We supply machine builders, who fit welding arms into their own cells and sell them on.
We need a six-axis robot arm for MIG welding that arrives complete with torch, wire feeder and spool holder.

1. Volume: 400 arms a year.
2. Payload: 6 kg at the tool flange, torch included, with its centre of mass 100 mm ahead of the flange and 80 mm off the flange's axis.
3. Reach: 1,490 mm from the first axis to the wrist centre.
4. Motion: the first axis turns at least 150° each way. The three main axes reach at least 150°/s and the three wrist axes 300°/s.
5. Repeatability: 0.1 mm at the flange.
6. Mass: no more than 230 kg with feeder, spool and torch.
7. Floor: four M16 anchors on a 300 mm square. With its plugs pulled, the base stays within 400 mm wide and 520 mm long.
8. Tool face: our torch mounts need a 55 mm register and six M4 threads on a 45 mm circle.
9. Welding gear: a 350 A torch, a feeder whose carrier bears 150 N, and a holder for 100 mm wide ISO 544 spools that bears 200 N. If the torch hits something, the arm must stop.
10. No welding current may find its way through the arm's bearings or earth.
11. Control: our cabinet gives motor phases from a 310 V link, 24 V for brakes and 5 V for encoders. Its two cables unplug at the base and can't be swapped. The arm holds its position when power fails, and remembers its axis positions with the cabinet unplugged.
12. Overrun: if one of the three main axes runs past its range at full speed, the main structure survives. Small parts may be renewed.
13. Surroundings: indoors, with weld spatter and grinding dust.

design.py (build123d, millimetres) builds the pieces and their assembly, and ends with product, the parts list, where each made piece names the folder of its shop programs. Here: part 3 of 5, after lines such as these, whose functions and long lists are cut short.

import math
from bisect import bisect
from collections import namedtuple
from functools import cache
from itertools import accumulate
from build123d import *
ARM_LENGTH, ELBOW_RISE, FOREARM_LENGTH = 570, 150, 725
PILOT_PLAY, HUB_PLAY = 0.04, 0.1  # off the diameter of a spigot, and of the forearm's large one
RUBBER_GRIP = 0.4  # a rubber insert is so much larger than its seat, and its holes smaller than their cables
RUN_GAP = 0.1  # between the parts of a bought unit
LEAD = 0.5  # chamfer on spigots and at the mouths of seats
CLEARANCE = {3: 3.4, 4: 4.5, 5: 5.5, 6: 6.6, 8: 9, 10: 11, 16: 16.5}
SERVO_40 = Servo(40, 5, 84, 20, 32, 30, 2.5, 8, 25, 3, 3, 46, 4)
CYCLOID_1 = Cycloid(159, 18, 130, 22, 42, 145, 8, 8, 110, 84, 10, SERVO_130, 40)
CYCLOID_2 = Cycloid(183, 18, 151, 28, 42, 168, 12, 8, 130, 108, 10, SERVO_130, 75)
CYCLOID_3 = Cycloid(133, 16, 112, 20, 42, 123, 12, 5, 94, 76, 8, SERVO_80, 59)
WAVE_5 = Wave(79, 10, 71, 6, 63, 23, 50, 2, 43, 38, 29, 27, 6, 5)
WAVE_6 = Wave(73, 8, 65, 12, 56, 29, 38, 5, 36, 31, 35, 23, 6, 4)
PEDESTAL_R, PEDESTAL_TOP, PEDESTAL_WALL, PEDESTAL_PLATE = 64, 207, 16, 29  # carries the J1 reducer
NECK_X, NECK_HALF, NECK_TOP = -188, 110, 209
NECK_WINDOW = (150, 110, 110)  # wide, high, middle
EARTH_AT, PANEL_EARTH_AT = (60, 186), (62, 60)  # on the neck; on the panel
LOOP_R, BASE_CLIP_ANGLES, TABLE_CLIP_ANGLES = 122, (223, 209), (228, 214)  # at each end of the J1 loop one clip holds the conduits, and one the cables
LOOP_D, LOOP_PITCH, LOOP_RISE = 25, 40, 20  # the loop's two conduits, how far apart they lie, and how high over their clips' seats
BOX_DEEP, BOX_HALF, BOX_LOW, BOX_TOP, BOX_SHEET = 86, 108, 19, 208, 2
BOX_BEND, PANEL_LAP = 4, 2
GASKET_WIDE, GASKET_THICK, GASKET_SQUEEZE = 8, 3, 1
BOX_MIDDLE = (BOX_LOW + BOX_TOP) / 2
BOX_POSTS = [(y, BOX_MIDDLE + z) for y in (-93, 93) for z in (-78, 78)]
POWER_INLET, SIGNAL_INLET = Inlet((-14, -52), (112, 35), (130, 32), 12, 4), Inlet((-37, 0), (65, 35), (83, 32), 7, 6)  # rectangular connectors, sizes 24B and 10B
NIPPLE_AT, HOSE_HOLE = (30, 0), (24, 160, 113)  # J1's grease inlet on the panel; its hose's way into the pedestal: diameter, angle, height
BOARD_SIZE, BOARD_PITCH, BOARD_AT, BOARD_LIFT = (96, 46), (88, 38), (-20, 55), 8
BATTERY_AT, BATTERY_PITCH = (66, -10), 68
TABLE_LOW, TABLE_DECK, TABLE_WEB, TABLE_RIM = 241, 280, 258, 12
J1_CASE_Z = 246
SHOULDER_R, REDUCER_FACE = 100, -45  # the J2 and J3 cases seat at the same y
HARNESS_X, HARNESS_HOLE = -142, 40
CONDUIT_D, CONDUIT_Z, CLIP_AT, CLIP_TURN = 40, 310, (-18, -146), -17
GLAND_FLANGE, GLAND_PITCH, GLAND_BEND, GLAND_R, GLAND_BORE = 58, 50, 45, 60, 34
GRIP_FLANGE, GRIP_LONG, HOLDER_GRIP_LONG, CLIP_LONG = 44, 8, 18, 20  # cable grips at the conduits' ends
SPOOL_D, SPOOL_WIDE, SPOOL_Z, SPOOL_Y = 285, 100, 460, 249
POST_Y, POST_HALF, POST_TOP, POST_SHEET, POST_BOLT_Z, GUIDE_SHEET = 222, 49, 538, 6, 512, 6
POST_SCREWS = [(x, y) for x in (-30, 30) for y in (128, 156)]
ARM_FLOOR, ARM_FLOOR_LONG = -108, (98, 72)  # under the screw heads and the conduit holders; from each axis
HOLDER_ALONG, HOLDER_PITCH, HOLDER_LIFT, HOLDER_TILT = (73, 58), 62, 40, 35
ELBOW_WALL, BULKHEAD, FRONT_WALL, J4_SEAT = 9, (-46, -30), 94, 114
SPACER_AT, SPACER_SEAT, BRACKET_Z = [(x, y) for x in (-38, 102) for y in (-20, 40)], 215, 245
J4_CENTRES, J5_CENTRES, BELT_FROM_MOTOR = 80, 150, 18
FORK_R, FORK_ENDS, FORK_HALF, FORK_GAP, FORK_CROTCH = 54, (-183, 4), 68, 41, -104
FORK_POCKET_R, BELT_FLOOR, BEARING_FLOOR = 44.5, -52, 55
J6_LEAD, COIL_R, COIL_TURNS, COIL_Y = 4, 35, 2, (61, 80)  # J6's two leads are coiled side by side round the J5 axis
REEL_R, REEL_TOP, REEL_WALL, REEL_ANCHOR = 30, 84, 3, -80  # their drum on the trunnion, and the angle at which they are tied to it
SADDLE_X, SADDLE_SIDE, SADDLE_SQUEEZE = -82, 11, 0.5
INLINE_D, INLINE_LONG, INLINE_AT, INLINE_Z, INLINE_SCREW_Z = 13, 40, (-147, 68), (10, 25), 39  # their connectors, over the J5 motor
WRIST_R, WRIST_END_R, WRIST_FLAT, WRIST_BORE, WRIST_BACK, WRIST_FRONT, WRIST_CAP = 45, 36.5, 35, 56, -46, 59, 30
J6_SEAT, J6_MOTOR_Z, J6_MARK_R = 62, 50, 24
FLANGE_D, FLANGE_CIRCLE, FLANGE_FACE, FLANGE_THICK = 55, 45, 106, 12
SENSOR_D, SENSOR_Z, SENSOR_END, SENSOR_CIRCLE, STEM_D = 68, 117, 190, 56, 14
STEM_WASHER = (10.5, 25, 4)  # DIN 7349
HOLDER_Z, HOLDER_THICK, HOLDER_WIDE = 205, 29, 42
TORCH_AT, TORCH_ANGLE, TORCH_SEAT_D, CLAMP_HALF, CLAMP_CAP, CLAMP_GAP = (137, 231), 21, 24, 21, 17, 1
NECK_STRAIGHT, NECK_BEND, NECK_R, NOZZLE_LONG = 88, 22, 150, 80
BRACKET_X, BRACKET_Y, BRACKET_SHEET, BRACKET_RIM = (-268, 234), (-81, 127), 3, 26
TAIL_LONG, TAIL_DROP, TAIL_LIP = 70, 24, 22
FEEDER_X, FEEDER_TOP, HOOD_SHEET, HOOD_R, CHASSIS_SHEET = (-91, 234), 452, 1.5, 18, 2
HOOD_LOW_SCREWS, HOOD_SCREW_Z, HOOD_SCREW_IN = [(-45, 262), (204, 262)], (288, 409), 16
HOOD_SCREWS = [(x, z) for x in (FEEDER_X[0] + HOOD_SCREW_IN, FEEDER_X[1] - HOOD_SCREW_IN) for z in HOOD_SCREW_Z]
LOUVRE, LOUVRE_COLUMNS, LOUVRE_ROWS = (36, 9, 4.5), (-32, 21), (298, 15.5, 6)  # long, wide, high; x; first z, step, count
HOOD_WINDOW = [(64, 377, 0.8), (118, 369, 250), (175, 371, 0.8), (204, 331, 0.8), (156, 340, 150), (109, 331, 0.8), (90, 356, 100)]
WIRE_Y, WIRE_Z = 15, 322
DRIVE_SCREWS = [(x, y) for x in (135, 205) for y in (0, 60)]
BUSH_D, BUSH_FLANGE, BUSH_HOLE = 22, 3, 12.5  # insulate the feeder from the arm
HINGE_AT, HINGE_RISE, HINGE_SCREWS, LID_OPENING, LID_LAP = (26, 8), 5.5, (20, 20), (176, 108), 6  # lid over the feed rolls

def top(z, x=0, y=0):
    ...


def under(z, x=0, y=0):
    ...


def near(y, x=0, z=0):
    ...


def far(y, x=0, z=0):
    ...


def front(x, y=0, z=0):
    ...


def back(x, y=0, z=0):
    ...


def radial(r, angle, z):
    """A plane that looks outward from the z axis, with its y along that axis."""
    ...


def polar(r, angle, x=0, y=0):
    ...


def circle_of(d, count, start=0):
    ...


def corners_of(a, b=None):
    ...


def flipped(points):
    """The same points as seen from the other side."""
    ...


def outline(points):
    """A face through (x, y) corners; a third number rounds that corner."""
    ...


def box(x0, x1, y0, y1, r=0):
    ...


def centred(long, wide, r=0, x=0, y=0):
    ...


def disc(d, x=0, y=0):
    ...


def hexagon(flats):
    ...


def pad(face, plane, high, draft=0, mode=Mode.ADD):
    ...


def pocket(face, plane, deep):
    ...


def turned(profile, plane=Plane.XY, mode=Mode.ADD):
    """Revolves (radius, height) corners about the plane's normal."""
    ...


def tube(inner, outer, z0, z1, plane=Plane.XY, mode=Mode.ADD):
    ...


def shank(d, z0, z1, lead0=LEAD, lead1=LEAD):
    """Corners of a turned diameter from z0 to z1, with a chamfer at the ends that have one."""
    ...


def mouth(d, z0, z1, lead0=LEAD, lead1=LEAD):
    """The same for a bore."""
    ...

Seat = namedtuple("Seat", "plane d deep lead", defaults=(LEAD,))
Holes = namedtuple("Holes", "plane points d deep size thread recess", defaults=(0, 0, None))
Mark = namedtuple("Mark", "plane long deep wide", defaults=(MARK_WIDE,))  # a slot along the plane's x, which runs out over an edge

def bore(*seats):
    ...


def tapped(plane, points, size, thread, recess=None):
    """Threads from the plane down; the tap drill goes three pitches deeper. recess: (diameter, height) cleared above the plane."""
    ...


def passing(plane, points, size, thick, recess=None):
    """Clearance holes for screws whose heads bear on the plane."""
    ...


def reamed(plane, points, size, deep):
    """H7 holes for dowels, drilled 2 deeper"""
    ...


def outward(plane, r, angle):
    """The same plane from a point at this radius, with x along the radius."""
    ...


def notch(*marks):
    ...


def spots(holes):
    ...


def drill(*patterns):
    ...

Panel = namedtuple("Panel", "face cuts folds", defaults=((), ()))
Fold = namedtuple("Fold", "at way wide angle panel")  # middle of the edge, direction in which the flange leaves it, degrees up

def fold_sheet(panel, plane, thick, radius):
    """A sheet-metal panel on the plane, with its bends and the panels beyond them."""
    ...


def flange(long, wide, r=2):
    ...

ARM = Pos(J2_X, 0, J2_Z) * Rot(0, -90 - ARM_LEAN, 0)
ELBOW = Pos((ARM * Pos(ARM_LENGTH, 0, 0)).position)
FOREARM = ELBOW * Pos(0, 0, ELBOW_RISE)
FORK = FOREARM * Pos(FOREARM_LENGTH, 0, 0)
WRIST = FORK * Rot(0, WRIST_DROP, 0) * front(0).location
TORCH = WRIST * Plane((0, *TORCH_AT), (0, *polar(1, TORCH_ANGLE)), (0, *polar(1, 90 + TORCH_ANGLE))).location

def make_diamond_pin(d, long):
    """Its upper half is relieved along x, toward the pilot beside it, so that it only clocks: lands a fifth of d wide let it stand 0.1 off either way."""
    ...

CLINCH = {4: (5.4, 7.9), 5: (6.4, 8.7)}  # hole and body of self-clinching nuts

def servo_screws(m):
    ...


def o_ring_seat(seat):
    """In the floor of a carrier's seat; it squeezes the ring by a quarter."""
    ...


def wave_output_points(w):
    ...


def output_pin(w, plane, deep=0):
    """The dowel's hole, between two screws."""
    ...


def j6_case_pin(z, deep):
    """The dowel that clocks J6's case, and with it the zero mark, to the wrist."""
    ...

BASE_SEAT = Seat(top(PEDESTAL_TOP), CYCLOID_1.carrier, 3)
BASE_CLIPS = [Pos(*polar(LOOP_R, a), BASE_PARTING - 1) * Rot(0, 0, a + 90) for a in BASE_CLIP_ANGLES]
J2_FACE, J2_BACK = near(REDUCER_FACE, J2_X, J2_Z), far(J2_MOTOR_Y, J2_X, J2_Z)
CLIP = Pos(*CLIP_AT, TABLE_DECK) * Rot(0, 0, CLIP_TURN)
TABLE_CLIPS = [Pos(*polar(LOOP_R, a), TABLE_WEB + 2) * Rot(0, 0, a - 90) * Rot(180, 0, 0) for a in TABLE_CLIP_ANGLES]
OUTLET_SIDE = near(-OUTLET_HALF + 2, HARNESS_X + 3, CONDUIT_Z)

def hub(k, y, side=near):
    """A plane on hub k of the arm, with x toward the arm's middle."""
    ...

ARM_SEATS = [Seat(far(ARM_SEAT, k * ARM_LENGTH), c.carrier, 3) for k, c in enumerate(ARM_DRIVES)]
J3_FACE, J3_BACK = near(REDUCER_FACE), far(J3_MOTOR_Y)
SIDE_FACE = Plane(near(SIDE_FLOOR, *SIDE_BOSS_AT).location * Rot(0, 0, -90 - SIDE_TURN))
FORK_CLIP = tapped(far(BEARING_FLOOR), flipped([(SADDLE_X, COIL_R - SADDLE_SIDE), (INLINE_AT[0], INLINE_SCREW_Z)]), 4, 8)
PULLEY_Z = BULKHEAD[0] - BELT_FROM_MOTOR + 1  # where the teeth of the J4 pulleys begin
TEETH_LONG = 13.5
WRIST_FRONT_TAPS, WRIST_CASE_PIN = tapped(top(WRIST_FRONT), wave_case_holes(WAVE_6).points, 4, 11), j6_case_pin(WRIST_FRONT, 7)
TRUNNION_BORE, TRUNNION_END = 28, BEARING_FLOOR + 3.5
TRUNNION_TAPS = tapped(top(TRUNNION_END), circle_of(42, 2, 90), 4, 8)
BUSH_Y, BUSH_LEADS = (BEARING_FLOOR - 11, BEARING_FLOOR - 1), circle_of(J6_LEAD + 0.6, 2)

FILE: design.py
def make_cable_drum():
    """Keeps the coil at eight lead diameters' radius or more. The leads are tied to its wall, and go in through the window beside the tie."""
    inner, spigot, floor = REEL_R - REEL_WALL, TRUNNION_BORE / 2 - 0.3, TRUNNION_END + REEL_WALL
    wall, low = radial(inner - 2, REEL_ANCHOR, 0), COIL_Y[1] - J6_LEAD
    with BuildPart() as drum:
        turned([(spigot - 2, BUSH_Y[1] + 0.5), (spigot, BUSH_Y[1] + 0.5, 0.8), (spigot, TRUNNION_END), (REEL_R, TRUNNION_END), (REEL_R, REEL_TOP, 1), (inner, REEL_TOP, 1), (inner, floor, 1), (spigot - 2, floor, 2)])
        pocket(outline([(0, 0), *(polar(2 * REEL_R, REEL_ANCHOR + a) for a in (8, 58))]), top(REEL_TOP), REEL_TOP - low + 3)
        pad(box(-2, 1.5, low - 1.6, low), wall, REEL_WALL + 4, mode=Mode.SUBTRACT)
        drill(passing(top(floor), TRUNNION_TAPS.points, 4, REEL_WALL))
    return drum.part


def make_cable_tie():
    """Drawn tight round the drum's wall and both leads."""
    x0, x1, y0, y1 = REEL_R - REEL_WALL - RUN_GAP / 2, REEL_R + J6_LEAD - RUBBER_GRIP / 2, COIL_Y[1] - J6_LEAD, REEL_TOP
    with BuildPart() as tie:
        pad(box(x0 - 1, x1 + 1, y0 - 1, y1 + 1, 1).cut(box(x0, x1, y0, y1)).face(), near(1.25), 2.5)
        pad(box(x0 - 4.5, x0 - 1, y1 - 4, y1 + 0.5, 0.5), near(2.25), 4.5)
    return tie.part


ADAPTER_PROFILE = [*shank(WRIST_BORE - PILOT_PLAY, J6_MOTOR_Z, WRIST_FRONT, LEAD, 0), *shank(WAVE_6.outer, WRIST_FRONT, J6_SEAT),
                   *mouth(WAVE_6.pilot, J6_SEAT, J6_SEAT - WAVE_6.pilot_long - 0.5, LEAD, 0), *mouth(SERVO_40.pilot, J6_SEAT - WAVE_6.pilot_long - 0.5, J6_MOTOR_Z, 0, LEAD)]
ADAPTER_HOLES = passing(top(J6_SEAT), WRIST_FRONT_TAPS.points, 4, J6_SEAT - WRIST_FRONT)
ADAPTER_TAPS = tapped(top(J6_SEAT), servo_screws(SERVO_40), 4, J6_SEAT - J6_MOTOR_Z)
ADAPTER_PIN = j6_case_pin(J6_SEAT, J6_SEAT - WRIST_FRONT + 1)


def make_motor_adapter():
    with BuildPart() as part:
        turned(ADAPTER_PROFILE)
        drill(ADAPTER_HOLES, ADAPTER_TAPS, ADAPTER_PIN)
    return part.part


J6_OUTPUT, FLANGE_BACK = J6_SEAT + WAVE_6.reach, FLANGE_FACE - FLANGE_THICK
FLANGE_PROFILE = [*shank(FLANGE_D - PILOT_PLAY, FLANGE_BACK, FLANGE_FACE), *mouth(31.5, FLANGE_FACE, J6_OUTPUT + 4, LEAD, 0), *mouth(12, J6_OUTPUT + 4, J6_OUTPUT, 0, 0), *mouth(WAVE_6.output, J6_OUTPUT, FLANGE_BACK, 0, LEAD)]
FLANGE_SCREWS = passing(top(J6_OUTPUT + 4), wave_output_points(WAVE_6), 4, 4)
FLANGE_TAPS = tapped(top(FLANGE_FACE), circle_of(FLANGE_CIRCLE, 6), 4, FLANGE_THICK)
FLANGE_PINS = [output_pin(WAVE_6, FLANGE_SCREWS.plane, 5), reamed(outward(top(FLANGE_FACE), 0, 90), [(FLANGE_CIRCLE / 2, 0)], 4, 6)]  # to the reducer; for the tool
FLANGE_MARK = Mark(outward(near(-FLANGE_D / 2), FLANGE_BACK - 1, 90), FLANGE_THICK + 2, FLANGE_D / 2 - J6_MARK_R)


def make_tool_flange():
    with BuildPart() as part:
        turned(FLANGE_PROFILE)
        drill(FLANGE_SCREWS, FLANGE_TAPS, *FLANGE_PINS)
        notch(FLANGE_MARK)
    return part.part


# ================================================================ collision sensor, holder and torch
MOUNT_PROFILE = [*shank(SENSOR_D - 2, FLANGE_FACE - 2, SENSOR_Z, 1), *mouth(30, SENSOR_Z, FLANGE_FACE, LEAD, 0), *mouth(FLANGE_D, FLANGE_FACE, FLANGE_FACE - 2, 0, LEAD)]
MOUNT_SCREWS = passing(top(FLANGE_FACE + 5), FLANGE_TAPS.points, 4, 5, (8, SENSOR_Z - FLANGE_FACE - 5))
MOUNT_TAPS = tapped(top(SENSOR_Z), circle_of(SENSOR_CIRCLE, 3, 30), 4, 7)
MOUNT_PIN = reamed(outward(top(SENSOR_Z), 0, 90), FLANGE_PINS[1].points, 4, SENSOR_Z - FLANGE_FACE + 1)  # a pin in each end clocks flange and sensor
MOUNT_SPARES = tapped(back(2.5 - SENSOR_D / 2, 0, FLANGE_FACE + 3.5), [(-7, 0), (7, 0)], 3, 4.5, (6.5, 2))  # for a lead's clip
SENSOR_SCREWS = passing(top(SENSOR_Z + 64), MOUNT_TAPS.points, 4, 64, (8, 10))
HOLDER_END = HOLDER_Z + HOLDER_THICK
STEM_END = HOLDER_END + STEM_WASHER[2] + 11


def make_sensor_adapter():
    with BuildPart() as part:
        turned(MOUNT_PROFILE)
        drill(MOUNT_SCREWS, MOUNT_TAPS, MOUNT_PIN, MOUNT_SPARES)
    return part.part


def make_sensor_body():
    with BuildPart() as sensor:
        turned([(0, SENSOR_Z - 2), *shank(30 - PILOT_PLAY, SENSOR_Z - 2, SENSOR_Z, LEAD, 0), (SENSOR_D / 2, SENSOR_Z, 1), (SENSOR_D / 2, SENSOR_END - 10), (SENSOR_D / 2 - 1, SENSOR_END - 10),
                (SENSOR_D / 2 - 1, SENSOR_END, 2), (10, SENSOR_END), (10, SENSOR_END - 12), (22, SENSOR_END - 12), (22, SENSOR_Z + 8), (0, SENSOR_Z + 8)])
        drill(SENSOR_SCREWS, reamed(outward(under(SENSOR_Z), 0, -90), MOUNT_PIN.points, 4, 5.5))
        bore(Seat(radial(SENSOR_D / 2, 150, SENSOR_Z + 13), 8, 4, 0))  # window of its lamp
    return sensor.part


def make_sensor_stem():
    """With the sprung seat inside the body."""
    with BuildPart() as stem:
        turned([(0, SENSOR_Z + 8), (16, SENSOR_Z + 8), (16, SENSOR_END - 22), (22, SENSOR_END - 22), (22, SENSOR_END - 12), (10, SENSOR_END - 12), (10, SENSOR_END), (22, SENSOR_END), (22, SENSOR_END + 3), (10, SENSOR_END + 6),
                (10, HOLDER_Z), *shank(STEM_D - PILOT_PLAY, HOLDER_Z, HOLDER_END - 2, 0), *shank(10, HOLDER_END - 2, STEM_END, 0, 1), (0, STEM_END)])
        pad(centred(STEM_D, 14), radial(STEM_D / 2 - 1.5, -90, HOLDER_Z + HOLDER_THICK / 2), 3, mode=Mode.SUBTRACT)
    return stem.part


def make_sensor_plug():
    with BuildPart() as plug:
        pad(centred(20, 42, 2, 0, 21), radial(SENSOR_D / 2, 90, SENSOR_Z + 2), 19)
    return plug.part


def in_torch(out, along):
    """A place given from the J6 axis, in the torch's frame."""
    a, x, y = math.radians(TORCH_ANGLE), out - TORCH_AT[0], along - TORCH_AT[1]
    return x * math.cos(a) + y * math.sin(a), y * math.cos(a) - x * math.sin(a)


STEM = TORCH.inverse() * WRIST
HOLDER_KNEE = (HOLDER_END - TORCH_AT[1] - polar(CLAMP_HALF, TORCH_ANGLE)[0]) / polar(1, TORCH_ANGLE)[1]
HOLDER_OUTLINE = outline([(*in_torch(-22, HOLDER_Z), 3), (*in_torch(93, HOLDER_Z), 6.5), (-45, -CLAMP_HALF, 2), (-CLAMP_GAP / 2, -CLAMP_HALF), (-CLAMP_GAP / 2, CLAMP_HALF), (HOLDER_KNEE, CLAMP_HALF, 10), (*in_torch(-22, HOLDER_END), 3)])
CLAMP_SEAT = Seat(top(CLAMP_HALF), TORCH_SEAT_D, 2 * CLAMP_HALF, 0)
CLAMP_TAPS = tapped(front(-CLAMP_GAP / 2), corners_of(16, 13), 4, 10)
CLAMP_SCREWS = passing(front(CLAMP_CAP), CLAMP_TAPS.points, 4, CLAMP_CAP)
HOLDER_STEM = Holes(Plane(STEM * under(HOLDER_Z).location), [(0, 0)], STEM_D, HOLDER_THICK + 1)
HOLDER_SET = tapped(Plane(STEM * radial(22, -90, HOLDER_Z + HOLDER_THICK / 2).location), [(0, 0)], 6, 16)
TORCH_PIN = reamed(front(0.5 - TORCH_SEAT_D / 2), [(0, 0)], 4, 8.5)  # indexes the torch
HOLDER_TIE = Holes(near(-HOLDER_WIDE / 2), [in_torch(22, HOLDER_Z + HOLDER_THICK / 2)], 7, HOLDER_WIDE + 0.5)
CLAMP_OUTLINE = outline([(CLAMP_GAP / 2, -HOLDER_WIDE / 2), (CLAMP_CAP, -HOLDER_WIDE / 2, 1.5), (CLAMP_CAP, HOLDER_WIDE / 2, 1.5), (CLAMP_GAP / 2, HOLDER_WIDE / 2)])


def make_torch_holder():
    with BuildPart() as holder:
        pad(HOLDER_OUTLINE, near(HOLDER_WIDE / 2), HOLDER_WIDE)
        bore(CLAMP_SEAT)
        drill(CLAMP_TAPS, TORCH_PIN, HOLDER_STEM, HOLDER_SET, HOLDER_TIE)
    return holder.part


def make_clamp_cap():
    with BuildPart() as cap:
        pad(CLAMP_OUTLINE, top(-CLAMP_HALF), 2 * CLAMP_HALF)
        bore(CLAMP_SEAT)
        drill(CLAMP_SCREWS)
    return cap.part


HANDLE_END, COLLAR_END = -124, -156


def bent(radius, angle):
    """From a place with z along a pipe to the end of its bend toward +x."""
    return Pos(radius, 0, 0) * Rot(0, angle, 0) * Pos(-radius, 0, 0)


NECK_START = Pos(0, 0, NECK_STRAIGHT) * Rot(0, 0, 180)
NOZZLE = NECK_START * bent(NECK_R, NECK_BEND) * Pos(0, 0, 8)


def elbow_pipe(inner, outer, place, radius, angle):
    revolve(place * disc(outer).cut(disc(inner)).face(), Axis((place * Pos(radius, 0, 0)).position, Plane(place).y_dir), angle)


def make_torch_handle():
    """With the insulating seat that the holder grips."""
    with BuildPart() as handle:
        turned([(3, HANDLE_END), (21, HANDLE_END, 2), (21, -36, 3), (17, -36), (17, -CLAMP_HALF), (TORCH_SEAT_D / 2, -CLAMP_HALF), (TORCH_SEAT_D / 2, CLAMP_HALF), (3, CLAMP_HALF)])
        bore(Seat(back(-TORCH_SEAT_D / 2), TORCH_PIN.size, 5))
    return handle.part


def make_torch_collar():
    with BuildPart() as collar:
        turned([(3, COLLAR_END), (18, COLLAR_END, 2), (21, HANDLE_END, 1), (3, HANDLE_END)])
    return collar.part


def make_torch_neck():
    with BuildPart() as neck:
        tube(6, 16, CLAMP_HALF, NECK_STRAIGHT)
        elbow_pipe(6, 16, NECK_START, NECK_R, NECK_BEND)
        tube(6, 16, -8, 0, Plane(NOZZLE))
    return neck.part


def make_torch_nozzle():
    with BuildPart() as nozzle:
        turned([(9, 12), (11, 12), (11, NOZZLE_LONG - 14, 20), (9.5, NOZZLE_LONG), (8, NOZZLE_LONG), (9, NOZZLE_LONG - 14)])
    return nozzle.part


def make_torch_tip():
    """Gas diffuser and contact tip."""
    with BuildPart() as tip:
        turned([(3, 0), (6, 0), (6, 44), (4, 48), (4, NOZZLE_LONG - 8), (2.5, NOZZLE_LONG - 2), (0.7, NOZZLE_LONG - 2), (0.7, 44), (3, 40)])
        drill(*(Holes(radial(6, a, 32), [(0, 0)], 2.5, 4) for a in range(0, 360, 90)))
    return tip.part


# ================================================================ wire feeder: in the elbow's frame
SPACER_TOP = BRACKET_Z - BUSH_FLANGE
SPACER_PROFILE = [*shank(20, SPACER_SEAT, SPACER_TOP), *mouth(9, SPACER_TOP, SPACER_SEAT, 0, 0)]


@cache
def make_feeder_spacer():
    with BuildPart() as part:
        turned(SPACER_PROFILE)
    return part.part


@cache
def make_insulating_bush():
    collar = BUSH_HOLE / 2 - 0.2
    with BuildPart() as bush:
        turned([(4.2, -2.4), (collar - 0.3, -2.4), (collar, -2.1), (collar, 0), (BUSH_D / 2, 0), (BUSH_D / 2, BUSH_FLANGE), (4.2, BUSH_FLANGE)])
    return bush.part


FEEDER_Y, FEEDER_MIDDLE, FEEDER_LONG = sum(BRACKET_Y) / 2, sum(FEEDER_X) / 2, FEEDER_X[1] - FEEDER_X[0]
BRACKET_HALF = (BRACKET_Y[1] - BRACKET_Y[0]) / 2
HOOD_HALF, FEEDER_FLOOR = BRACKET_HALF - BRACKET_SHEET, BRACKET_Z + BRACKET_SHEET
FLOOR_HOLES = [disc(BUSH_HOLE, *p) for p in SPACER_AT] + [disc(CLEARANCE[5], *p) for p in DRIVE_SCREWS]


def bracket_panel():
    """A shallow channel, whose tail turns down to lead the hoses away. Its rims part at that bend."""
    half, rim, start = BRACKET_HALF - 2 * BRACKET_SHEET, BRACKET_RIM - 2 * BRACKET_SHEET, BRACKET_X[0] + 2
    middle, long = (start + BRACKET_X[1]) / 2, BRACKET_X[1] - start
    holes = lambda way: [disc(CLEARANCE[5], z - FEEDER_FLOOR - BRACKET_SHEET, -way * (x - middle)) for x, z in [*HOOD_LOW_SCREWS, *((x, HOOD_LOW_SCREWS[0][1]) for x in (-148, -98, 100, 153))]]
    tail = Panel(flange(TAIL_LONG, 2 * half, 0), [], [Fold((TAIL_LONG, 0), 0, 2 * half, -45, Panel(flange(TAIL_LIP, 2 * half))),
                                                      *(Fold((TAIL_LONG / 2, way * half), 90 * way, TAIL_LONG - 4, 90, Panel(flange(rim, TAIL_LONG - 4))) for way in (-1, 1))])
    return Panel(box(*BRACKET_X, FEEDER_Y - half, FEEDER_Y + half), FLOOR_HOLES,
                 [*(Fold((middle, FEEDER_Y + way * half), 90 * way, long, 90, Panel(flange(rim, long), holes(way))) for way in (-1, 1)), Fold((BRACKET_X[0], FEEDER_Y), 180, 2 * half, -TAIL_DROP, tail)])


def make_feeder_bracket():
    with BuildPart() as bracket:
        fold_sheet(bracket_panel(), top(BRACKET_Z), BRACKET_SHEET, BRACKET_SHEET)
    return bracket.part


REAR_FITTINGS = {"wire": (WIRE_Y, WIRE_Z), "control": (-36, 386), "gas": (-36, 288), "power": (76, 304)}  # y, z
SOCKET_THREAD, POWER_THREAD = 42, 30


def chassis_panel():
    """The feeder's floor with both end walls, each with two flanges for the hood."""
    bend, inner = 2 * CHASSIS_SHEET, HOOD_HALF - HOOD_SHEET
    half, foot = inner - bend, FEEDER_FLOOR + bend
    high, (low, up) = FEEDER_TOP - HOOD_SHEET - 0.3 - foot, (z - foot for z in HOOD_SCREW_Z)
    side = [(0, half), (6, half), (10, inner - 0.3), (low - 19, inner - 0.3), (low - 19, half - 1.5, 1), (low - 16, half - 1.5, 1), (low - 16, half), (up + 16, half), (up + 16, half - 1.5, 1), (up + 19, half - 1.5, 1),
            (up + 19, inner - 0.3), (high, inner - 0.3, HOOD_R)]
    nuts = [disc(CLINCH[5][0], HOOD_SCREW_IN - bend, way * (up - low) / 2) for way in (-1, 1)]
    tabs = [Fold(((low + up) / 2, way * half), 90 * way, up - low + 32, 90, Panel(flange(20, up - low + 32), nuts)) for way in (-1, 1)]
    face = outline([(p[0], -p[1], *p[2:]) for p in side] + side[::-1])
    rear = [disc((POWER_THREAD if name == "power" else 16) + 0.5, z - foot, FEEDER_Y - y) for name, (y, z) in REAR_FITTINGS.items()]
    return Panel(box(FEEDER_X[0] + bend, FEEDER_X[1] - bend, FEEDER_Y - half, FEEDER_Y + half), FLOOR_HOLES,
                 [Fold((FEEDER_X[0] + bend, FEEDER_Y), 180, 2 * half, 90, Panel(face, rear, tabs)),
                  Fold((FEEDER_X[1] - bend, FEEDER_Y), 0, 2 * half, 90, Panel(face, [disc(SOCKET_THREAD + 0.5, WIRE_Z - foot, WIRE_Y - FEEDER_Y)], tabs))])


def make_feeder_chassis():
    with BuildPart() as chassis:
        fold_sheet(chassis_panel(), top(FEEDER_FLOOR), CHASSIS_SHEET, CHASSIS_SHEET)
    return chassis.part


HOOD_SHOULDER, HOOD_LOW = FEEDER_TOP - HOOD_SHEET - HOOD_R, FEEDER_FLOOR + 4
LOUVRES = [(x, LOUVRE_ROWS[0] + k * LOUVRE_ROWS[1]) for x in LOUVRE_COLUMNS for k in range(LOUVRE_ROWS[2])]
LID_X = HINGE_AT[0] + 6  # the lid's rear edge
HOOD_OPENING = centred(*LID_OPENING, 0, LID_X + LID_LAP + LID_OPENING[0] / 2, HINGE_AT[1])
HOOD_HINGE, LID_HINGE = ([(HINGE_AT[0] + way * HINGE_SCREWS[0], HINGE_AT[1] + side * HINGE_SCREWS[1]) for side in (-1, 1)] for way in (-1, 1))


def on_hood(way, x, z, *r):
    """A place on the near (-1) or far (1) side of the hood, in that side's panel."""
    return (HOOD_SHOULDER - z, -way * (x - FEEDER_MIDDLE), *r)


def hood_panel():
    half = HOOD_HALF - HOOD_SHEET - HOOD_R
    cuts = lambda way: [*(disc(CLINCH[5][0], *on_hood(way, *p)) for p in HOOD_LOW_SCREWS), *(disc(CLEARANCE[5], *on_hood(way, *p)) for p in HOOD_SCREWS),
                        *([outline([on_hood(way, *p) for p in HOOD_WINDOW])] if way < 0 else [])]
    return Panel(box(*FEEDER_X, FEEDER_Y - half, FEEDER_Y + half), [HOOD_OPENING, *(disc(CLINCH[4][0], *p) for p in HOOD_HINGE)],
                 [Fold((FEEDER_MIDDLE, FEEDER_Y + way * half), 90 * way, FEEDER_LONG, -90, Panel(flange(HOOD_SHOULDER - HOOD_LOW, FEEDER_LONG, 0), cuts(way))) for way in (-1, 1)])


def make_feeder_hood():
    long, wide, high = LOUVRE
    with BuildPart() as louvre:
        pad(outline([(-wide / 2, 0), (wide / 2, 0), (-wide / 2, high)]), front(-long / 2), long)
        pad(outline([(-long / 2, 0), (long / 2, 0), (long / 2 - high, high), (high - long / 2, high)]), near(wide / 2), wide, mode=Mode.INTERSECT)
    form = louvre.part
    places = [Plane((x, FEEDER_Y + way * HOOD_HALF, z), (-way, 0, 0), (0, way, 0)).location for way in (-1, 1) for x, z in LOUVRES]
    with BuildPart() as hood:
        fold_sheet(hood_panel(), top(FEEDER_TOP - HOOD_SHEET), HOOD_SHEET, HOOD_R)
        add([place * form for place in places])
        add([place * Pos(0, 0, -HOOD_SHEET) * form for place in places], mode=Mode.SUBTRACT)
    return hood.part


LID_LONG, LID_WIDE = (size + 2 * LID_LAP for size in LID_OPENING)
LID = Panel(centred(LID_LONG, LID_WIDE, 5, LID_X + LID_LONG / 2, HINGE_AT[1]), [disc(CLINCH[4][0], *p) for p in LID_HINGE],
            [Fold((LID_X + LID_LONG, HINGE_AT[1]), 0, LID_WIDE - 10, 30, Panel(flange(9, LID_WIDE - 10, 4)))])
LEAF = 2.5


def make_feeder_lid():
    """With a lip for the fingers; its hinge's friction keeps it shut, or open."""
    with BuildPart() as lid:
        fold_sheet(LID, top(FEEDER_TOP), HOOD_SHEET, HOOD_SHEET)
    return lid.part


def make_hinge_leaf(way):
    """Half of a torque hinge, about its axis: the fixed leaf (-1) with the pin and a stop for the upright lid, or the lid's (1) with the tooth that meets it."""
    seat, (reach, pitch), half = (way > 0) * HOOD_SHEET - HINGE_RISE, HINGE_SCREWS, 30
    with BuildPart() as leaf:
        pad(box(*sorted((5 * way, (reach + 6) * way)), -half, half), top(seat), LEAF)
        if way > 0:
            tube(4 + RUN_GAP, 9, RUN_GAP - 15, 15 - RUN_GAP, near(0))
            for web in (box(2, 6, seat, seat + LEAF), box(0, 3, 3, 8)):
                pad(web, near(15 - RUN_GAP), 30 - 2 * RUN_GAP)
        else:
            tube(0, 4, -half, half, near(0))
            for y in (half, -15):
                pad(disc(9).fuse(box(-6, 0, seat, -2)).clean().face(), near(y), half - 15)
            pad(box(-9, -5, -15, 15), top(seat), HINGE_RISE)
        drill(passing(top(seat + LEAF), [(way * reach, side * pitch) for side in (-1, 1)], 4, LEAF))
    return leaf.part


PANE, PANE_SHEET = Panel(box(54, 209, 322, 386, 5)), 2


def make_feeder_window():
    with BuildPart() as pane:
        fold_sheet(PANE, Plane.XY, PANE_SHEET, 0)
    return pane.part


DRIVE_FOOT = tapped(under(FEEDER_FLOOR + CHASSIS_SHEET), flipped(DRIVE_SCREWS), 5, 9)
FEED_ROLLS = [(x, WIRE_Z + z) for x in (144, 190) for z in (-15.3, 15.3)]


def make_drive_foot():
    """Insulates the drive, which is live through the wire."""
    with BuildPart() as foot:
        pad(box(124, 216, -12, 72, 6), top(FEEDER_FLOOR + CHASSIS_SHEET), 14)
        drill(DRIVE_FOOT)
    return foot.part


def make_wire_drive():
    """Four-roll drive with a flat motor."""
    floor = FEEDER_FLOOR + CHASSIS_SHEET
    with BuildPart() as drive:
        pad(box(120, 214, floor + 14, WIRE_Z + 52, 6), near(WIRE_Y + 20), 12)
        for x in (144, 190):
            turned([(0, 0), (5, 0), (5, 14), (10, 16), (10, 44, 3), (0, 44)], top(WIRE_Z + 52, x, WIRE_Y + 14))  # pressure screws
        turned([(0, 0), (34, 0), (34, 26), (52, 30), (52, 66, 8), (20, 72), (0, 72)], far(WIRE_Y + 20, 167, WIRE_Z + 8))
        for x in (120, 161, 204):
            pad(centred(10, 14, 2, x + 5, WIRE_Z), near(WIRE_Y + 8), 15)  # wire guides
        for x, z in FEED_ROLLS:
            turned([(0, 0), (4, 0), (4, 15), (7, 15), (7, 19, 1), (0, 19)], near(WIRE_Y + 8, x, z))  # axles with their knobs
        tube(0, 3, 0, 100, front(118, WIRE_Y, WIRE_Z), Mode.SUBTRACT)
    return drive.part


@cache
def make_feed_roll():
    with BuildPart() as roll:
        turned([(4, 0), (6, 0), (6, 1), (15, 1), (15, 7.5), (14.5, 8), (15, 8.5), (15, 15), (4, 15)])
    return roll.part


@cache
def make_bulkhead(head, high, way, inside=()):
    """A fitting with an M16 neck for a panel: head and body outside along +z, and a way through it."""
    with BuildPart() as fitting:
        turned([(way / 2, -12), (8, -12), (8, 0), (head / 2, 0), (head / 2, 6), *(inside or ((head / 2 - 3, 6), (head / 2 - 3, high, 1))), (way / 2, high)])
    return fitting.part


def make_current_socket():
    """Size 35-50, for a 13 mm pin."""
    with BuildPart() as socket:
        turned([(0, -44), (5, -44), (5, -26), (10, -26), (10, 9), (6.5, 9), (6.5, -20), (0, -20)])
    return socket.part


def make_socket_insulator():
    with BuildPart() as insulator:
        turned([(10, -24), (POWER_THREAD / 2 - 0.8, -24), (POWER_THREAD / 2, -23.2), (POWER_THREAD / 2, 0), (19, 0), (19, 4), (15, 5), (14, 14, 1), (10, 14)])
    return insulator.part


def make_gas_valve():
    """Solenoid valve, held by its inlet's neck."""
    with BuildPart() as valve:
        turned([(2, -34), (12, -34), (12, -2), (8, -2), (8, 9), (4, 9), (4, 32, 1), (2, 32)])
        pad(centred(26, 26, 3, 0, -18), radial(10, -90, 0), 34)  # coil
    return valve.part


def make_central_connector():
    """The feeder's socket with the torch's plug and its trigger housing."""
    with BuildPart() as plug:
        turned([(3, -20), (9, -20), (9, -12), (SOCKET_THREAD / 2, -12), (SOCKET_THREAD / 2, 0), (23, 0), (23, 18, 2), (17, 18), (17, 26), (21, 26), (21, 82, 2), (18, 84), (18, 88), (20, 88), (20, 104, 2), (3, 104)])
        pad(centred(24, 50, 3, 0, 56), radial(12, 90, 0), 16)
    return plug.part


def make_connector_collar():
    with BuildPart() as collar:
        turned([(3, 104), (19, 104, 1), (17, 132, 2), (3, 132)])
    return collar.part


# ================================================================ spool holder, on the turntable
POST_BEND = 8
POST_FOOT_END, POST_START = POST_Y - POST_BEND, TABLE_DECK + POST_SHEET + POST_BEND
SPOOL_BRACKET = Panel(outline([(-POST_HALF, 114, 10), (POST_HALF, 114, 10), (POST_HALF, POST_FOOT_END), (-POST_HALF, POST_FOOT_END)]), [disc(CLEARANCE[8], *p) for p in POST_SCREWS],
                      [Fold((0, POST_FOOT_END), 90, 2 * POST_HALF, 90, Panel(flange(POST_TOP - POST_START, 2 * POST_HALF, 5), [disc(17, SPOOL_Z - POST_START), disc(CLEARANCE[8], POST_BOLT_Z - POST_START)]))])


def make_spool_bracket():
    with BuildPart() as bracket:
        fold_sheet(SPOOL_BRACKET, top(TABLE_DECK), POST_SHEET, POST_BEND)
    return bracket.part


GUIDE_FACE, GUIDE_TIP, GUIDE_WAY, GUIDE_TAB = POST_Y + POST_SHEET + GUIDE_SHEET, (-231, 540), 125, 24
EYE_ALONG, COUPLING_THREAD = SPOOL_Y + SPOOL_WIDE / 2 - GUIDE_FACE - POST_BEND, 12
GUIDE_ARM = Panel(outline([(38, 425, 10), (38, POST_TOP, 5), (-32, POST_TOP, 10), (-110, 588, 10), (-202, 588, 3), (-208, 556, 3), polar(GUIDE_TAB / 2, GUIDE_WAY - 90, *GUIDE_TIP), polar(GUIDE_TAB / 2, GUIDE_WAY + 90, *GUIDE_TIP),
                           (-233, 519, 2), (-216, 530, 3), (-135, 494, 10), (-40, 425, 10)]),
                  [disc(17, 0, SPOOL_Z), disc(CLEARANCE[8], 0, POST_BOLT_Z), disc(10, -193, 573)],
                  [Fold(GUIDE_TIP, GUIDE_WAY, GUIDE_TAB, -90, Panel(flange(EYE_ALONG + 12, GUIDE_TAB, 6), [disc(COUPLING_THREAD + 0.5, EYE_ALONG)]))])
EYE = near(GUIDE_FACE).location * Pos(*GUIDE_TIP) * Rot(0, 0, GUIDE_WAY) * Pos(POST_BEND, 0, -POST_BEND - EYE_ALONG) * Rot(0, 90, 0)


def make_guide_arm():
    with BuildPart() as arm:
        fold_sheet(GUIDE_ARM, near(GUIDE_FACE), GUIDE_SHEET, POST_BEND)
    return arm.part


def make_conduit_coupling():
    """Takes the wire in by a bell mouth in its insulating liner, and locks the conduit's end in its head."""
    with BuildPart() as coupling:
        turned([(3.5, -14), *shank(COUPLING_THREAD, -14, 0, 1, 0), (8, 0), (8, 5), (9, 5), (9, 14, 1), (4.5, 14), (4.5, 3), (1.5, 3), (1.5, -10, 4)])
        pad(hexagon(17).cut(disc(10)).face(), top(0), 3)
    return coupling.part


def make_spindle():
    """From the guide arm's face, z along the spool's axis."""
    with BuildPart() as spindle:
        turned([(0, -26), (7, -26), (8, -25), (8, 0), (20, 0), (20, 5.9), (10, 5.9), (10, 100.1), (15, 100.1), (15, 110), (0, 110)])
    return spindle.part


SPOOL_FROM, SPOOL_PIN = SPOOL_Y - GUIDE_FACE, (44.5, 0)


def make_spool_hub():
    """For the 50.5 mm bore and the drive hole of ISO 544 spools."""
    end = SPOOL_FROM + SPOOL_WIDE
    with BuildPart() as hub_:
        turned([(10.05, 6), (30, 6), (30, SPOOL_FROM - 5), (52, SPOOL_FROM - 5), (52, SPOOL_FROM), (25, SPOOL_FROM), (25, end - 8), (21, end - 1), (21, end + 12), (16, end + 12), (16, 100), (10.05, 100)])
        turned([(0, 0), *shank(9, 0, 14, 0, 1.5), (0, 14)], top(SPOOL_FROM, *SPOOL_PIN))
    return hub_.part


def make_spool():
    r = SPOOL_D / 2
    with BuildPart() as spool:
        turned([(25.5, 0), (r, 0, 1.5), (r, 5, 1.5), (112, 5), (112, SPOOL_WIDE - 5), (r, SPOOL_WIDE - 5, 1.5), (r, SPOOL_WIDE, 1.5), (25.5, SPOOL_WIDE)], top(SPOOL_FROM))
        for k in range(8):
            pocket(Rot(0, 0, 45 * k) * outline([(54, -17, 4), (94, -33, 4), (94, 33, 4), (54, 17, 4)]), top(SPOOL_FROM + SPOOL_WIDE), SPOOL_WIDE - 4)
        pocket(disc(11, *SPOOL_PIN), top(SPOOL_FROM + SPOOL_WIDE), SPOOL_WIDE)
    return spool.part


# ================================================================ connector box
BOX_FACE = back(NECK_X, 0, BOX_MIDDLE)
PANEL_FACE = BOX_FACE.offset(BOX_DEEP)
BOX_HIGH = BOX_TOP - BOX_LOW
*POST_POINTS, BOX_EARTH = [(y, BOX_MIDDLE - z) for y, z in (*BOX_POSTS, EARTH_AT)]
BOX_RIM = BOX_DEEP - GASKET_THICK + GASKET_SQUEEZE


def box_panel():
    """The back, with the floor folded from it."""
    bend, (wide, high, middle) = 2 * BOX_SHEET, NECK_WINDOW
    half, roof, floor = BOX_HALF - BOX_SHEET, BOX_SHEET - BOX_HIGH / 2, BOX_HIGH / 2 - bend
    return Panel(outline([(-half, roof, BOX_BEND), (half, roof, BOX_BEND), (half, floor), (-half, floor)]),
                 [centred(wide, high, 20, 0, BOX_MIDDLE - middle), *(disc(CLEARANCE[5], *p) for p in [*POST_POINTS, BOX_EARTH])], [Fold((0, floor), 90, 2 * half, 90, Panel(flange(BOX_RIM - bend, 2 * half, 0)))])


def make_connector_box():
    with BuildPart() as tray:
        fold_sheet(box_panel(), Plane.XY, BOX_SHEET, BOX_SHEET)
    return tray.part


def box_hood_panel():
    """One side and half of the roof; the two halves are welded to each other, and to back and floor all along."""
    bend = BOX_BEND + BOX_SHEET
    half = BOX_HALF - bend
    return Panel(box(-BOX_RIM / 2, BOX_RIM / 2, 0, half), [], [Fold((0, half), 90, BOX_RIM, 90, Panel(flange(BOX_HIGH - bend, BOX_RIM, 0)))])


def make_box_hood():
    with BuildPart() as hood:
        fold_sheet(box_hood_panel(), Plane.XY, BOX_SHEET, BOX_BEND)
    return hood.part


PANEL_SIZE = (2 * (BOX_HALF + PANEL_LAP), BOX_HIGH + 2 * PANEL_LAP)
PANEL_OUTLINE = centred(*PANEL_SIZE, 5)


def make_panel_gasket():
    with BuildPart() as gasket:
        pad(PANEL_OUTLINE, under(0), GASKET_THICK)
        pocket(centred(*(size - 2 * GASKET_WIDE for size in PANEL_SIZE)), top(0), GASKET_THICK)
    return gasket.part


INLETS = (POWER_INLET, SIGNAL_INLET)
INLET_POINTS = [(i.at[0] + u, i.at[1] + v) for i in INLETS for u, v in corners_of(i.pitch[0] / 2, i.pitch[1] / 2)]
BOARD_HOLES = corners_of(BOARD_PITCH[0] / 2, BOARD_PITCH[1] / 2)
BOARD_POINTS = [(BOARD_AT[0] + x, BOARD_AT[1] + y) for x, y in BOARD_HOLES]
BATTERY_POINTS = [(BATTERY_AT[0], BATTERY_AT[1] + way * BATTERY_PITCH / 2) for way in (-1, 1)]
CONNECTOR_PANEL = Panel(PANEL_OUTLINE, [*(disc(CLEARANCE[5], *p) for p in [*POST_POINTS, PANEL_EARTH_AT]), *(centred(*i.window, 2, *i.at) for i in INLETS), disc(16.5, *NIPPLE_AT),
                                        *(disc(CLINCH[4][0], *p) for p in INLET_POINTS), *(disc(4.2, *p) for p in BOARD_POINTS + BATTERY_POINTS)])


def make_connector_panel():
    with BuildPart() as panel:
        fold_sheet(CONNECTOR_PANEL, Plane.XY, BOX_SHEET, 0)
    return panel.part


@cache
def make_box_spacer():
    with BuildPart() as spacer:
        pad(hexagon(8), top(0), BOX_DEEP - BOX_SHEET)
        turned([(0, -10), (2, -10), (2.5, -9.5), (2.5, 0), (0, 0)])
        drill(SPACER_END)
    return spacer.part


SPACER_END = tapped(top(BOX_DEEP - BOX_SHEET), [(0, 0)], 5, 10)

@cache
def make_inlet(i):
    """A sunk multi-pole inlet, keyed by a rib, with its pins, and a lug at each end for the plug's locking levers."""
    long, wide = i.window
    with BuildPart() as inlet:
        pad(centred(i.pitch[0] + 11, wide + 9, 4), top(0), 2.5)
        pad(centred(long - 1, wide - 1, 3), under(0), 34)
        for way in (-1, 1):
            pad(outline([(way * x, z) for x, z in ((long / 2, 2.5), (long / 2 + 4, 2.5), (long / 2 + 4, 5.5), (long / 2 + 7, 5.5), (long / 2 + 4, 8.5), (long / 2, 8.5))]), near(8), 16)
        pocket(centred(long - 7, wide - 7, 2).cut(centred(4, 6, 0, 20, (wide - 7) / 2)).face(), top(2.5), 20)
        with BuildSketch(top(-17.5)):
            with GridLocations((long - 12) / i.columns, (wide - 13) / i.rows, i.columns, i.rows):
                Rectangle(*[10 / i.rows] * 2)
        extrude(amount=11)
        drill(passing(top(2.5), corners_of(i.pitch[0] / 2, i.pitch[1] / 2), 4, 2.5))
    return inlet.part


@cache
def make_earth_lug():
    """Toothed ring terminal, which bites through the coat."""
    with BuildPart() as lug:
        pad(disc(10).fuse(box(0, 16, -2.5, 2.5)).clean().cut(disc(5.3)).face(), top(0), 1)
        pad(box(9, 16, -2.5, 2.5), top(1), 3.5)
    return lug.part


BOARD_THICK, BOARD_CORNER, BOARD_HOLE = 1.6, 2, 3.2


def make_battery_board():
    with BuildPart() as board:
        with BuildSketch():
            RectangleRounded(*BOARD_SIZE, BOARD_CORNER)
            with Locations(BOARD_HOLES):
                Circle(BOARD_HOLE / 2, mode=Mode.SUBTRACT)
        extrude(amount=BOARD_THICK)
    return board.part


def make_battery_holder():
    with BuildPart() as holder:
        pad(centred(12, BATTERY_PITCH + 9, 3), top(0), 1.6)
        pad(centred(34, 56, 2), top(0), 12)
        pocket(centred(30, 50.3), top(12), 10.4)
        drill(passing(top(1.6), [(0, way * BATTERY_PITCH / 2) for way in (-1, 1)], 3, 1.6))
    return holder.part


@cache
def make_cell():
    with BuildPart() as cell:
        turned([(0, 0), (7.15, 0, 0.5), (7.15, 49.1, 0.5), (2.5, 49.1), (2.5, 50.3), (0, 50.3)])
    return cell.part


# ================================================================ conduit fittings and cable grips
GLAND_MOUTH = Pos(0, 0, 8) * bent(GLAND_R, GLAND_BEND) * Pos(0, 0, 18)


@cache
def make_conduit_gland():
    """Flanged 45 degree bend for corrugated conduit."""
    with BuildPart() as gland:
        pad(centred(GLAND_FLANGE, GLAND_FLANGE, 4).cut(disc(GLAND_BORE)).face(), top(0), 4)
        tube(GLAND_BORE, 42, 4, 8)
        elbow_pipe(GLAND_BORE, 42, Pos(0, 0, 8), GLAND_R, GLAND_BEND)
        turned([(GLAND_BORE / 2, -18), (21, -18), (22, -17), (22, 0), (CONDUIT_D / 2 + 0.2, 0), (CONDUIT_D / 2 + 0.2, -12), (GLAND_BORE / 2, -12)], Plane(GLAND_MOUTH))
        drill(passing(top(4), corners_of(GLAND_PITCH / 2), 4, 4))
    return gland.part


HOLDER_AXIS = Pos(0, 0, HOLDER_LIFT) * Rot(0, HOLDER_TILT - 90, 0)
HOLDER_SCREWS = passing(top(28), [(0, way * HOLDER_PITCH / 2) for way in (-1, 1)], 5, 28)


@cache
def make_conduit_holder():
    """Conduit end on a saddle, whose plate stands over the screws; its mouth looks toward -x and up."""
    with BuildPart() as holder:
        pad(centred(16, HOLDER_PITCH + 10, 7), top(0), 28)
        pad(outline([(-30, -44, 4), (22, -28, 3), (22, 28, 3), (-30, 44, 4)]), top(24), 4)
        tube(0, 48, -50, -22, Plane(HOLDER_AXIS), Mode.SUBTRACT)
        turned([(0, -22), (24, -22), (24, 8), (26, 8), (26, 22, 2), (0, 22)], Plane(HOLDER_AXIS))
        tube(0, GLAND_BORE, -30, 30, Plane(HOLDER_AXIS), Mode.SUBTRACT)
        tube(0, CONDUIT_D + 0.4, 6, 30, Plane(HOLDER_AXIS), Mode.SUBTRACT)
        drill(HOLDER_SCREWS)
    return holder.part


CLIP_RISE, CLIP_BORE = CONDUIT_Z - TABLE_DECK, CONDUIT_D + 0.4


@cache
def make_conduit_clip():
    """Its strap opens, and latches round the conduit; drawn shut."""
    with BuildPart() as clip:
        pad(centred(CLIP_LONG, 26, 2), top(0), 14)
        tube(0, CONDUIT_D + 8, -CLIP_LONG / 2, CLIP_LONG / 2, front(0, 0, CLIP_RISE))
        tube(0, CLIP_BORE, -CLIP_LONG, CLIP_LONG, front(0, 0, CLIP_RISE), Mode.SUBTRACT)
        drill(passing(top(4), [(0, 0)], 6, 4, (12, 60)))
    return clip.part


LOOP_BORE = LOOP_D + 0.4


@cache
def make_twin_clip():
    """Its two straps open, and latch round the loop's conduits or their rubber inserts; drawn shut."""
    straps = [front(0, side * LOOP_PITCH / 2, LOOP_RISE) for side in (-1, 1)]
    with BuildPart() as clip:
        pad(centred(CLIP_LONG, 26, 2), top(0), LOOP_RISE)
        for strap in straps:
            tube(0, LOOP_D + 6, -CLIP_LONG / 2, CLIP_LONG / 2, strap)
            tube(0, LOOP_BORE, -CLIP_LONG, CLIP_LONG, strap, Mode.SUBTRACT)
        drill(passing(top(4), [(0, 0)], 6, 4, (12, 60)))
    return clip.part


@cache
def make_cable_grip(seat, long, cables, flange_=0):
    """A slit rubber insert: laid round its cables (diameter, place) and pushed into its seat, it squeezes each of them.."""
    with BuildPart() as grip:
        head = shank(flange_ + RUBBER_GRIP, -GRIP_LONG, 0, 1, 0) if flange_ else []
        turned([(0, -GRIP_LONG if head else 0), *head, *shank(seat + RUBBER_GRIP, 0, long, 0 if head else 1, 1), (0, long)])
        for d, place in cables:
            pocket(disc(d - RUBBER_GRIP, *place), top(long), 2 * long)
    return grip.part


def make_harness_connector(d):
    """Unplugged, they let the J4 belt come off."""
    r = d / 2
    with BuildPart() as connector:
        turned([(r - 2.5, -14), (r - 0.8, -14), (r, -13.2), (r, 0), (r + 2, 0), (r + 2, 6), (r + 3, 6), (r + 3, 15, 1), (r, 15), (r, 20, 1), (r - 2.5, 20)])
    return connector.part


SADDLE_LONG, SADDLE_SEAT = 10, 6


def make_cable_clip():
    """From its screw: a saddle that presses the J6 pair on to the fork where their coil begins."""
    high = 2 * J6_LEAD - SADDLE_SQUEEZE
    with BuildPart() as clip:
        pad(outline([(-5, 0), (SADDLE_SIDE + 5, 0), (SADDLE_SIDE + 5, high + 3, 3), (5, high + 3, 3), (5, SADDLE_SEAT), (-5, SADDLE_SEAT)]), front(-SADDLE_LONG / 2), SADDLE_LONG)
        pocket(centred(J6_LEAD, 2 * high, J6_LEAD / 2, SADDLE_SIDE), front(SADDLE_LONG / 2), SADDLE_LONG)
        drill(passing(top(SADDLE_SEAT), [(0, 0)], 4, SADDLE_SEAT))
    return clip.part


@cache
def make_inline_connector():
    """Plug and socket in one, from their middle; the lead is drawn through it."""
    r, end = INLINE_D / 2, INLINE_LONG / 2
    with BuildPart() as connector:
        turned([(J6_LEAD / 2, -end), (r - 2.5, -end), (r, 7 - end), (r, end - 7), (r - 2.5, end), (J6_LEAD / 2, end)])
    return connector.part


def make_connector_clip():
    """From its screw: two open jaws, into which the connectors snap."""
    rise, sides = INLINE_AT[1] - BEARING_FLOOR, [INLINE_SCREW_Z - z for z in INLINE_Z]
    with BuildPart() as clip:
        pad(outline([(-4.5, 0), (8, 0), (8, rise), (5, rise), (5, 3), (-4.5, 3)]), front(-6), 12)
        for side in sides:
            tube(0, INLINE_D + 3, -6, 6, front(0, side, rise))
        for side in sides:
            tube(0, INLINE_D, -7, 7, front(0, side, rise), Mode.SUBTRACT)
            pad(centred(14, INLINE_D - 1.2, 0, 0, side), top(rise), INLINE_D, mode=Mode.SUBTRACT)
        drill(passing(top(3), [(0, 0)], 4, 3))
    return clip.part


# ================================================================ places
def at(frame, holes, lift=0):
    """A screw's place at each hole of a pattern that is drawn in that frame."""
    return [frame * p * Pos(0, 0, lift) for p in spots(holes)]


def diamond_pins(frame, holes, long, sunk=0):
    """A pin in each reamed hole, sunk so far or to the hole's end."""
    return [p * make_diamond_pin(holes.size, long) for p in at(frame, holes, -(sunk or holes.thread))]


def motor_screws(place, m):
    return at(place, passing(under(-m.flange), servo_screws(m), m.screw, 0))


HERE = Location()
REDUCER_1, REDUCER_2, REDUCER_3 = under(J1_CASE_Z).location, J2_FACE.location, ELBOW * J3_FACE.location
CARRIER_2, CARRIER_3 = ARM * near(REDUCER_FACE).location, ARM * near(REDUCER_FACE, ARM_LENGTH).location
MOTOR_1, MOTOR_2, MOTOR_3 = (place * Pos(0, 0, -c.motor_gap) for place, c in ((REDUCER_1, CYCLOID_1), (REDUCER_2, CYCLOID_2), (REDUCER_3, CYCLOID_3)))
J4_LINE = FOREARM * front(0).location
REDUCER_4, REDUCER_5, REDUCER_6 = J4_LINE * Pos(0, 0, J4_SEAT), FORK * far(BELT_FLOOR - WAVE_5.flange).location, WRIST * Pos(0, 0, J6_SEAT)
BELT_4, BELT_5 = FOREARM * back(PULLEY_Z).location, FORK * near(BELT_FLOOR - BELT_FROM_MOTOR + 1).location * Rot(0, 0, 180)
MOTOR_4, MOTOR_5, MOTOR_6 = BELT_4 * Pos(J4_CENTRES, 0, 1 - BELT_FROM_MOTOR), BELT_5 * Pos(J5_CENTRES, 0, 1 - BELT_FROM_MOTOR), WRIST * Pos(0, 0, J6_MOTOR_Z)
MOTOR_PULLEYS = [BELT_4 * Pos(J4_CENTRES), BELT_5 * Pos(J5_CENTRES)]
WASHERS = [place * Pos(0, 0, TEETH_LONG) for place in (*MOTOR_PULLEYS, BELT_5)]
COVERS = [FORK * side(way * FORK_HALF).location for side, way in ((near, -1), (far, 1))]
TRUNNION = WRIST * front(0).location
ANCHOR = TRUNNION * Rot(0, 0, REEL_ANCHOR)
SADDLE, CONNECTOR_CLIP = at(FORK, FORK_CLIP)
O_RINGS = [frame * o_ring_seat(seat).plane.location * Pos(0, 0, -o_ring_seat(seat).deep / 2) for frame, seat in ((HERE, BASE_SEAT), (ARM, ARM_SEATS[0]), (ARM, ARM_SEATS[1]))]
GLANDS = [OUTLET_SIDE.location, ELBOW * SIDE_FACE.location]
HOLDERS = [ARM * hub(k, ARM_FLOOR).location * Pos(HOLDER_ALONG[k]) for k in (0, 1)]
PANEL = PANEL_FACE.location
NIPPLE, HOSE_FITTING = PANEL * Pos(*NIPPLE_AT, BOX_SHEET), under(PEDESTAL_TOP - PEDESTAL_PLATE).location
INSIDE = [PANEL * Pos(*p, BOX_SHEET - BOARD_LIFT) * Rot(180, 0, 0) for p in (BOARD_AT, BATTERY_AT)]
LUGS = [BOX_FACE.location * Pos(*BOX_EARTH, BOX_SHEET) * Rot(0, 0, 180), PANEL * Pos(*PANEL_EARTH_AT) * Rot(180, 0, 0)]
SPINDLE = far(GUIDE_FACE, 0, SPOOL_Z).location
FITTINGS = {name: ELBOW * back(FEEDER_X[0], *p).location for name, p in REAR_FITTINGS.items()}
SOCKET = ELBOW * front(FEEDER_X[1], WIRE_Y, WIRE_Z).location
HINGE, FEEDER_SEAT = ELBOW * Pos(*HINGE_AT, FEEDER_TOP + HINGE_RISE), FEEDER_FLOOR + CHASSIS_SHEET


def on_sides(points, half):
    """Places that look outward on both sides of the feeder."""
    return [ELBOW * side(FEEDER_Y + way * half, x, z).location for side, way in ((near, -1), (far, 1)) for x, z in points]


# ================================================================ the harness from base to elbow
def station(body, point, way, frame=HERE):
    return body, (frame * Pos(*point)).position, ((frame * Pos(*way)).position - frame.position).normalized()


def through(body, place, way=1):
    return station(body, (0, 0, 0), (0, 0, way), place)


def route(body, frame, *stations):
    return [station(body, point, way, frame) for point, way in stations]


def sections(stations):
    """A plane across the bundle at each station, which doesn't twist from one to the next."""
    across, planes = Vector(0, 0, 1), []
    for _, point, way in stations:
        across = (across - way * across.dot(way)).normalized()
        planes.append(Plane(point, across, way))
    return planes


def strand(stations, offset):
    """One cable of a bundle: it keeps its place beside the bundle's middle through every bend."""
    return [(body, plane.from_local_coords(offset), way) for (body, _, way), plane in zip(stations, sections(stations))]


def gland_bend(body, place, way):
    return [through(body, place * p, way) for p in (Pos(0, 0, 0), Pos(0, 0, 8), Pos(0, 0, 8) * bent(GLAND_R, GLAND_BEND / 2))][::way]


def round_j1(body, side, angle, bend):
    """On the loop's inner (1) or outer (-1) conduit, so many degrees into its bend."""
    (ahead, share), (on, up), lane = LOOP_CURVE[bend], polar(1, bend), LOOP_R - side * LOOP_PITCH / 2
    angle += math.degrees(ahead / lane)
    return station(body, (*polar(lane, angle), LOOP_LOW + share * (LOOP_HIGH - LOOP_LOW)), (*polar(on, angle + 90), up))


def j1_conduit(side):
    return [*(round_j1("base", side, a, 0) for a in (BASE_CLIP_ANGLES[0] - 5, 250, 285, LOOP_BEND)), round_j1("base", side, LOOP_BEND, 45),
            *(round_j1("turntable", side, LOOP_BEND, bend) for bend in (90, 135, 180)), *(round_j1("turntable", side, a, 180) for a in (285, 255, TABLE_CLIP_ANGLES[0] - 5))]


def in_clips(side):
    return [[station(body, (way * CLIP_LONG / 2, side * LOOP_PITCH / 2, LOOP_RISE), (1, 0, 0), clips[1]) for way in (-1, 1)] for body, clips in (("base", BASE_CLIPS), ("turntable", TABLE_CLIPS))]


def j1_loop(side, entry, dip, x):
    """From the neck's window to the hole in the turntable, which the two bundles pass side by side."""
    low, high = in_clips(side)
    return [station("base", *entry), *low, *j1_conduit(side)[1:-1], *high, station("turntable", *dip), station("turntable", (x, 0, 270), (0, 0, 1))]


# Each motor's power and encoder cable: diameter, and place in its bundle. Four end at the J1 and J2 motors; eight go on to the elbow, and lie symmetric about x
BUNDLE = tuple(zip((9, 5, 9, 5, 7, 5, 5.5, 5, 5.5, 5, J6_LEAD, J6_LEAD), [(4.8, 0), (0, 6), (-4.8, 0), (0, -6), (0, 0), *circle_of(13.2, 7, -2 * 360 / 7)]))
WRIST_BUNDLE = tuple((d, (2.9 * way, -2.9 * side)) for (d, _), (side, way) in zip(BUNDLE[8:], corners_of(1)))  # through J4
# In the base each bundle lies in its own polyurethane conduit of 20 mm bore, clipped at both ends; their bends, of 3.6 and 3.8 diameters' radius, roll round the pedestal at half the speed of J1
LOOP_CURVE = {0: (0, 0), 45: (100, 0.18), 90: (127, 0.5), 135: (100, 0.82), 180: (0, 1)}  # a bend eases in, as it also wraps round J1: how far ahead, and the share of its height
LOOP_LOW, LOOP_HIGH, LOOP_BEND = BASE_CLIPS[0].position.Z + LOOP_RISE, TABLE_CLIPS[0].position.Z - LOOP_RISE, 320
J1_LOOP = j1_loop(1, ((-168, 6, 104), (1, -0.1, -0.8)), ((-112, -22, 236), (-1, 1, 0.15)), HARNESS_X + 8)
MOTOR_LOOP = j1_loop(-1, ((-176, -12, 104), (0.55, -0.1, -1)), ((-136, -32, 235), (-0.35, 1, 0)), HARNESS_X - 9.5)
ARM_MOUTHS = [through("lower arm", place * HOLDER_AXIS * Pos(0, 0, 22), way) for place, way in zip(HOLDERS, (-1, 1))]
IN_HOLDERS = [[through("lower arm", place * HOLDER_AXIS * Pos(0, 0, -22 - out), way) for out in (0, GRIP_LONG)] for place, way in zip(HOLDERS, (-1, 1))]
# Both runs are of highly flexible polyurethane conduit, long enough to keep a radius of 60 mm or more over the ranges of J2 and J3
SHOULDER_CONDUIT = [through("turntable", GLANDS[0] * GLAND_MOUTH), station("turntable", (0, 0, CLIP_RISE), (1, 0, 0), CLIP), station("turntable", (119, -219, 307), (0.92, -0.25, 0.3)),
                    station("lower arm", (185, -218, 371), (0.23, 0.27, 0.93)), ARM_MOUTHS[0]]
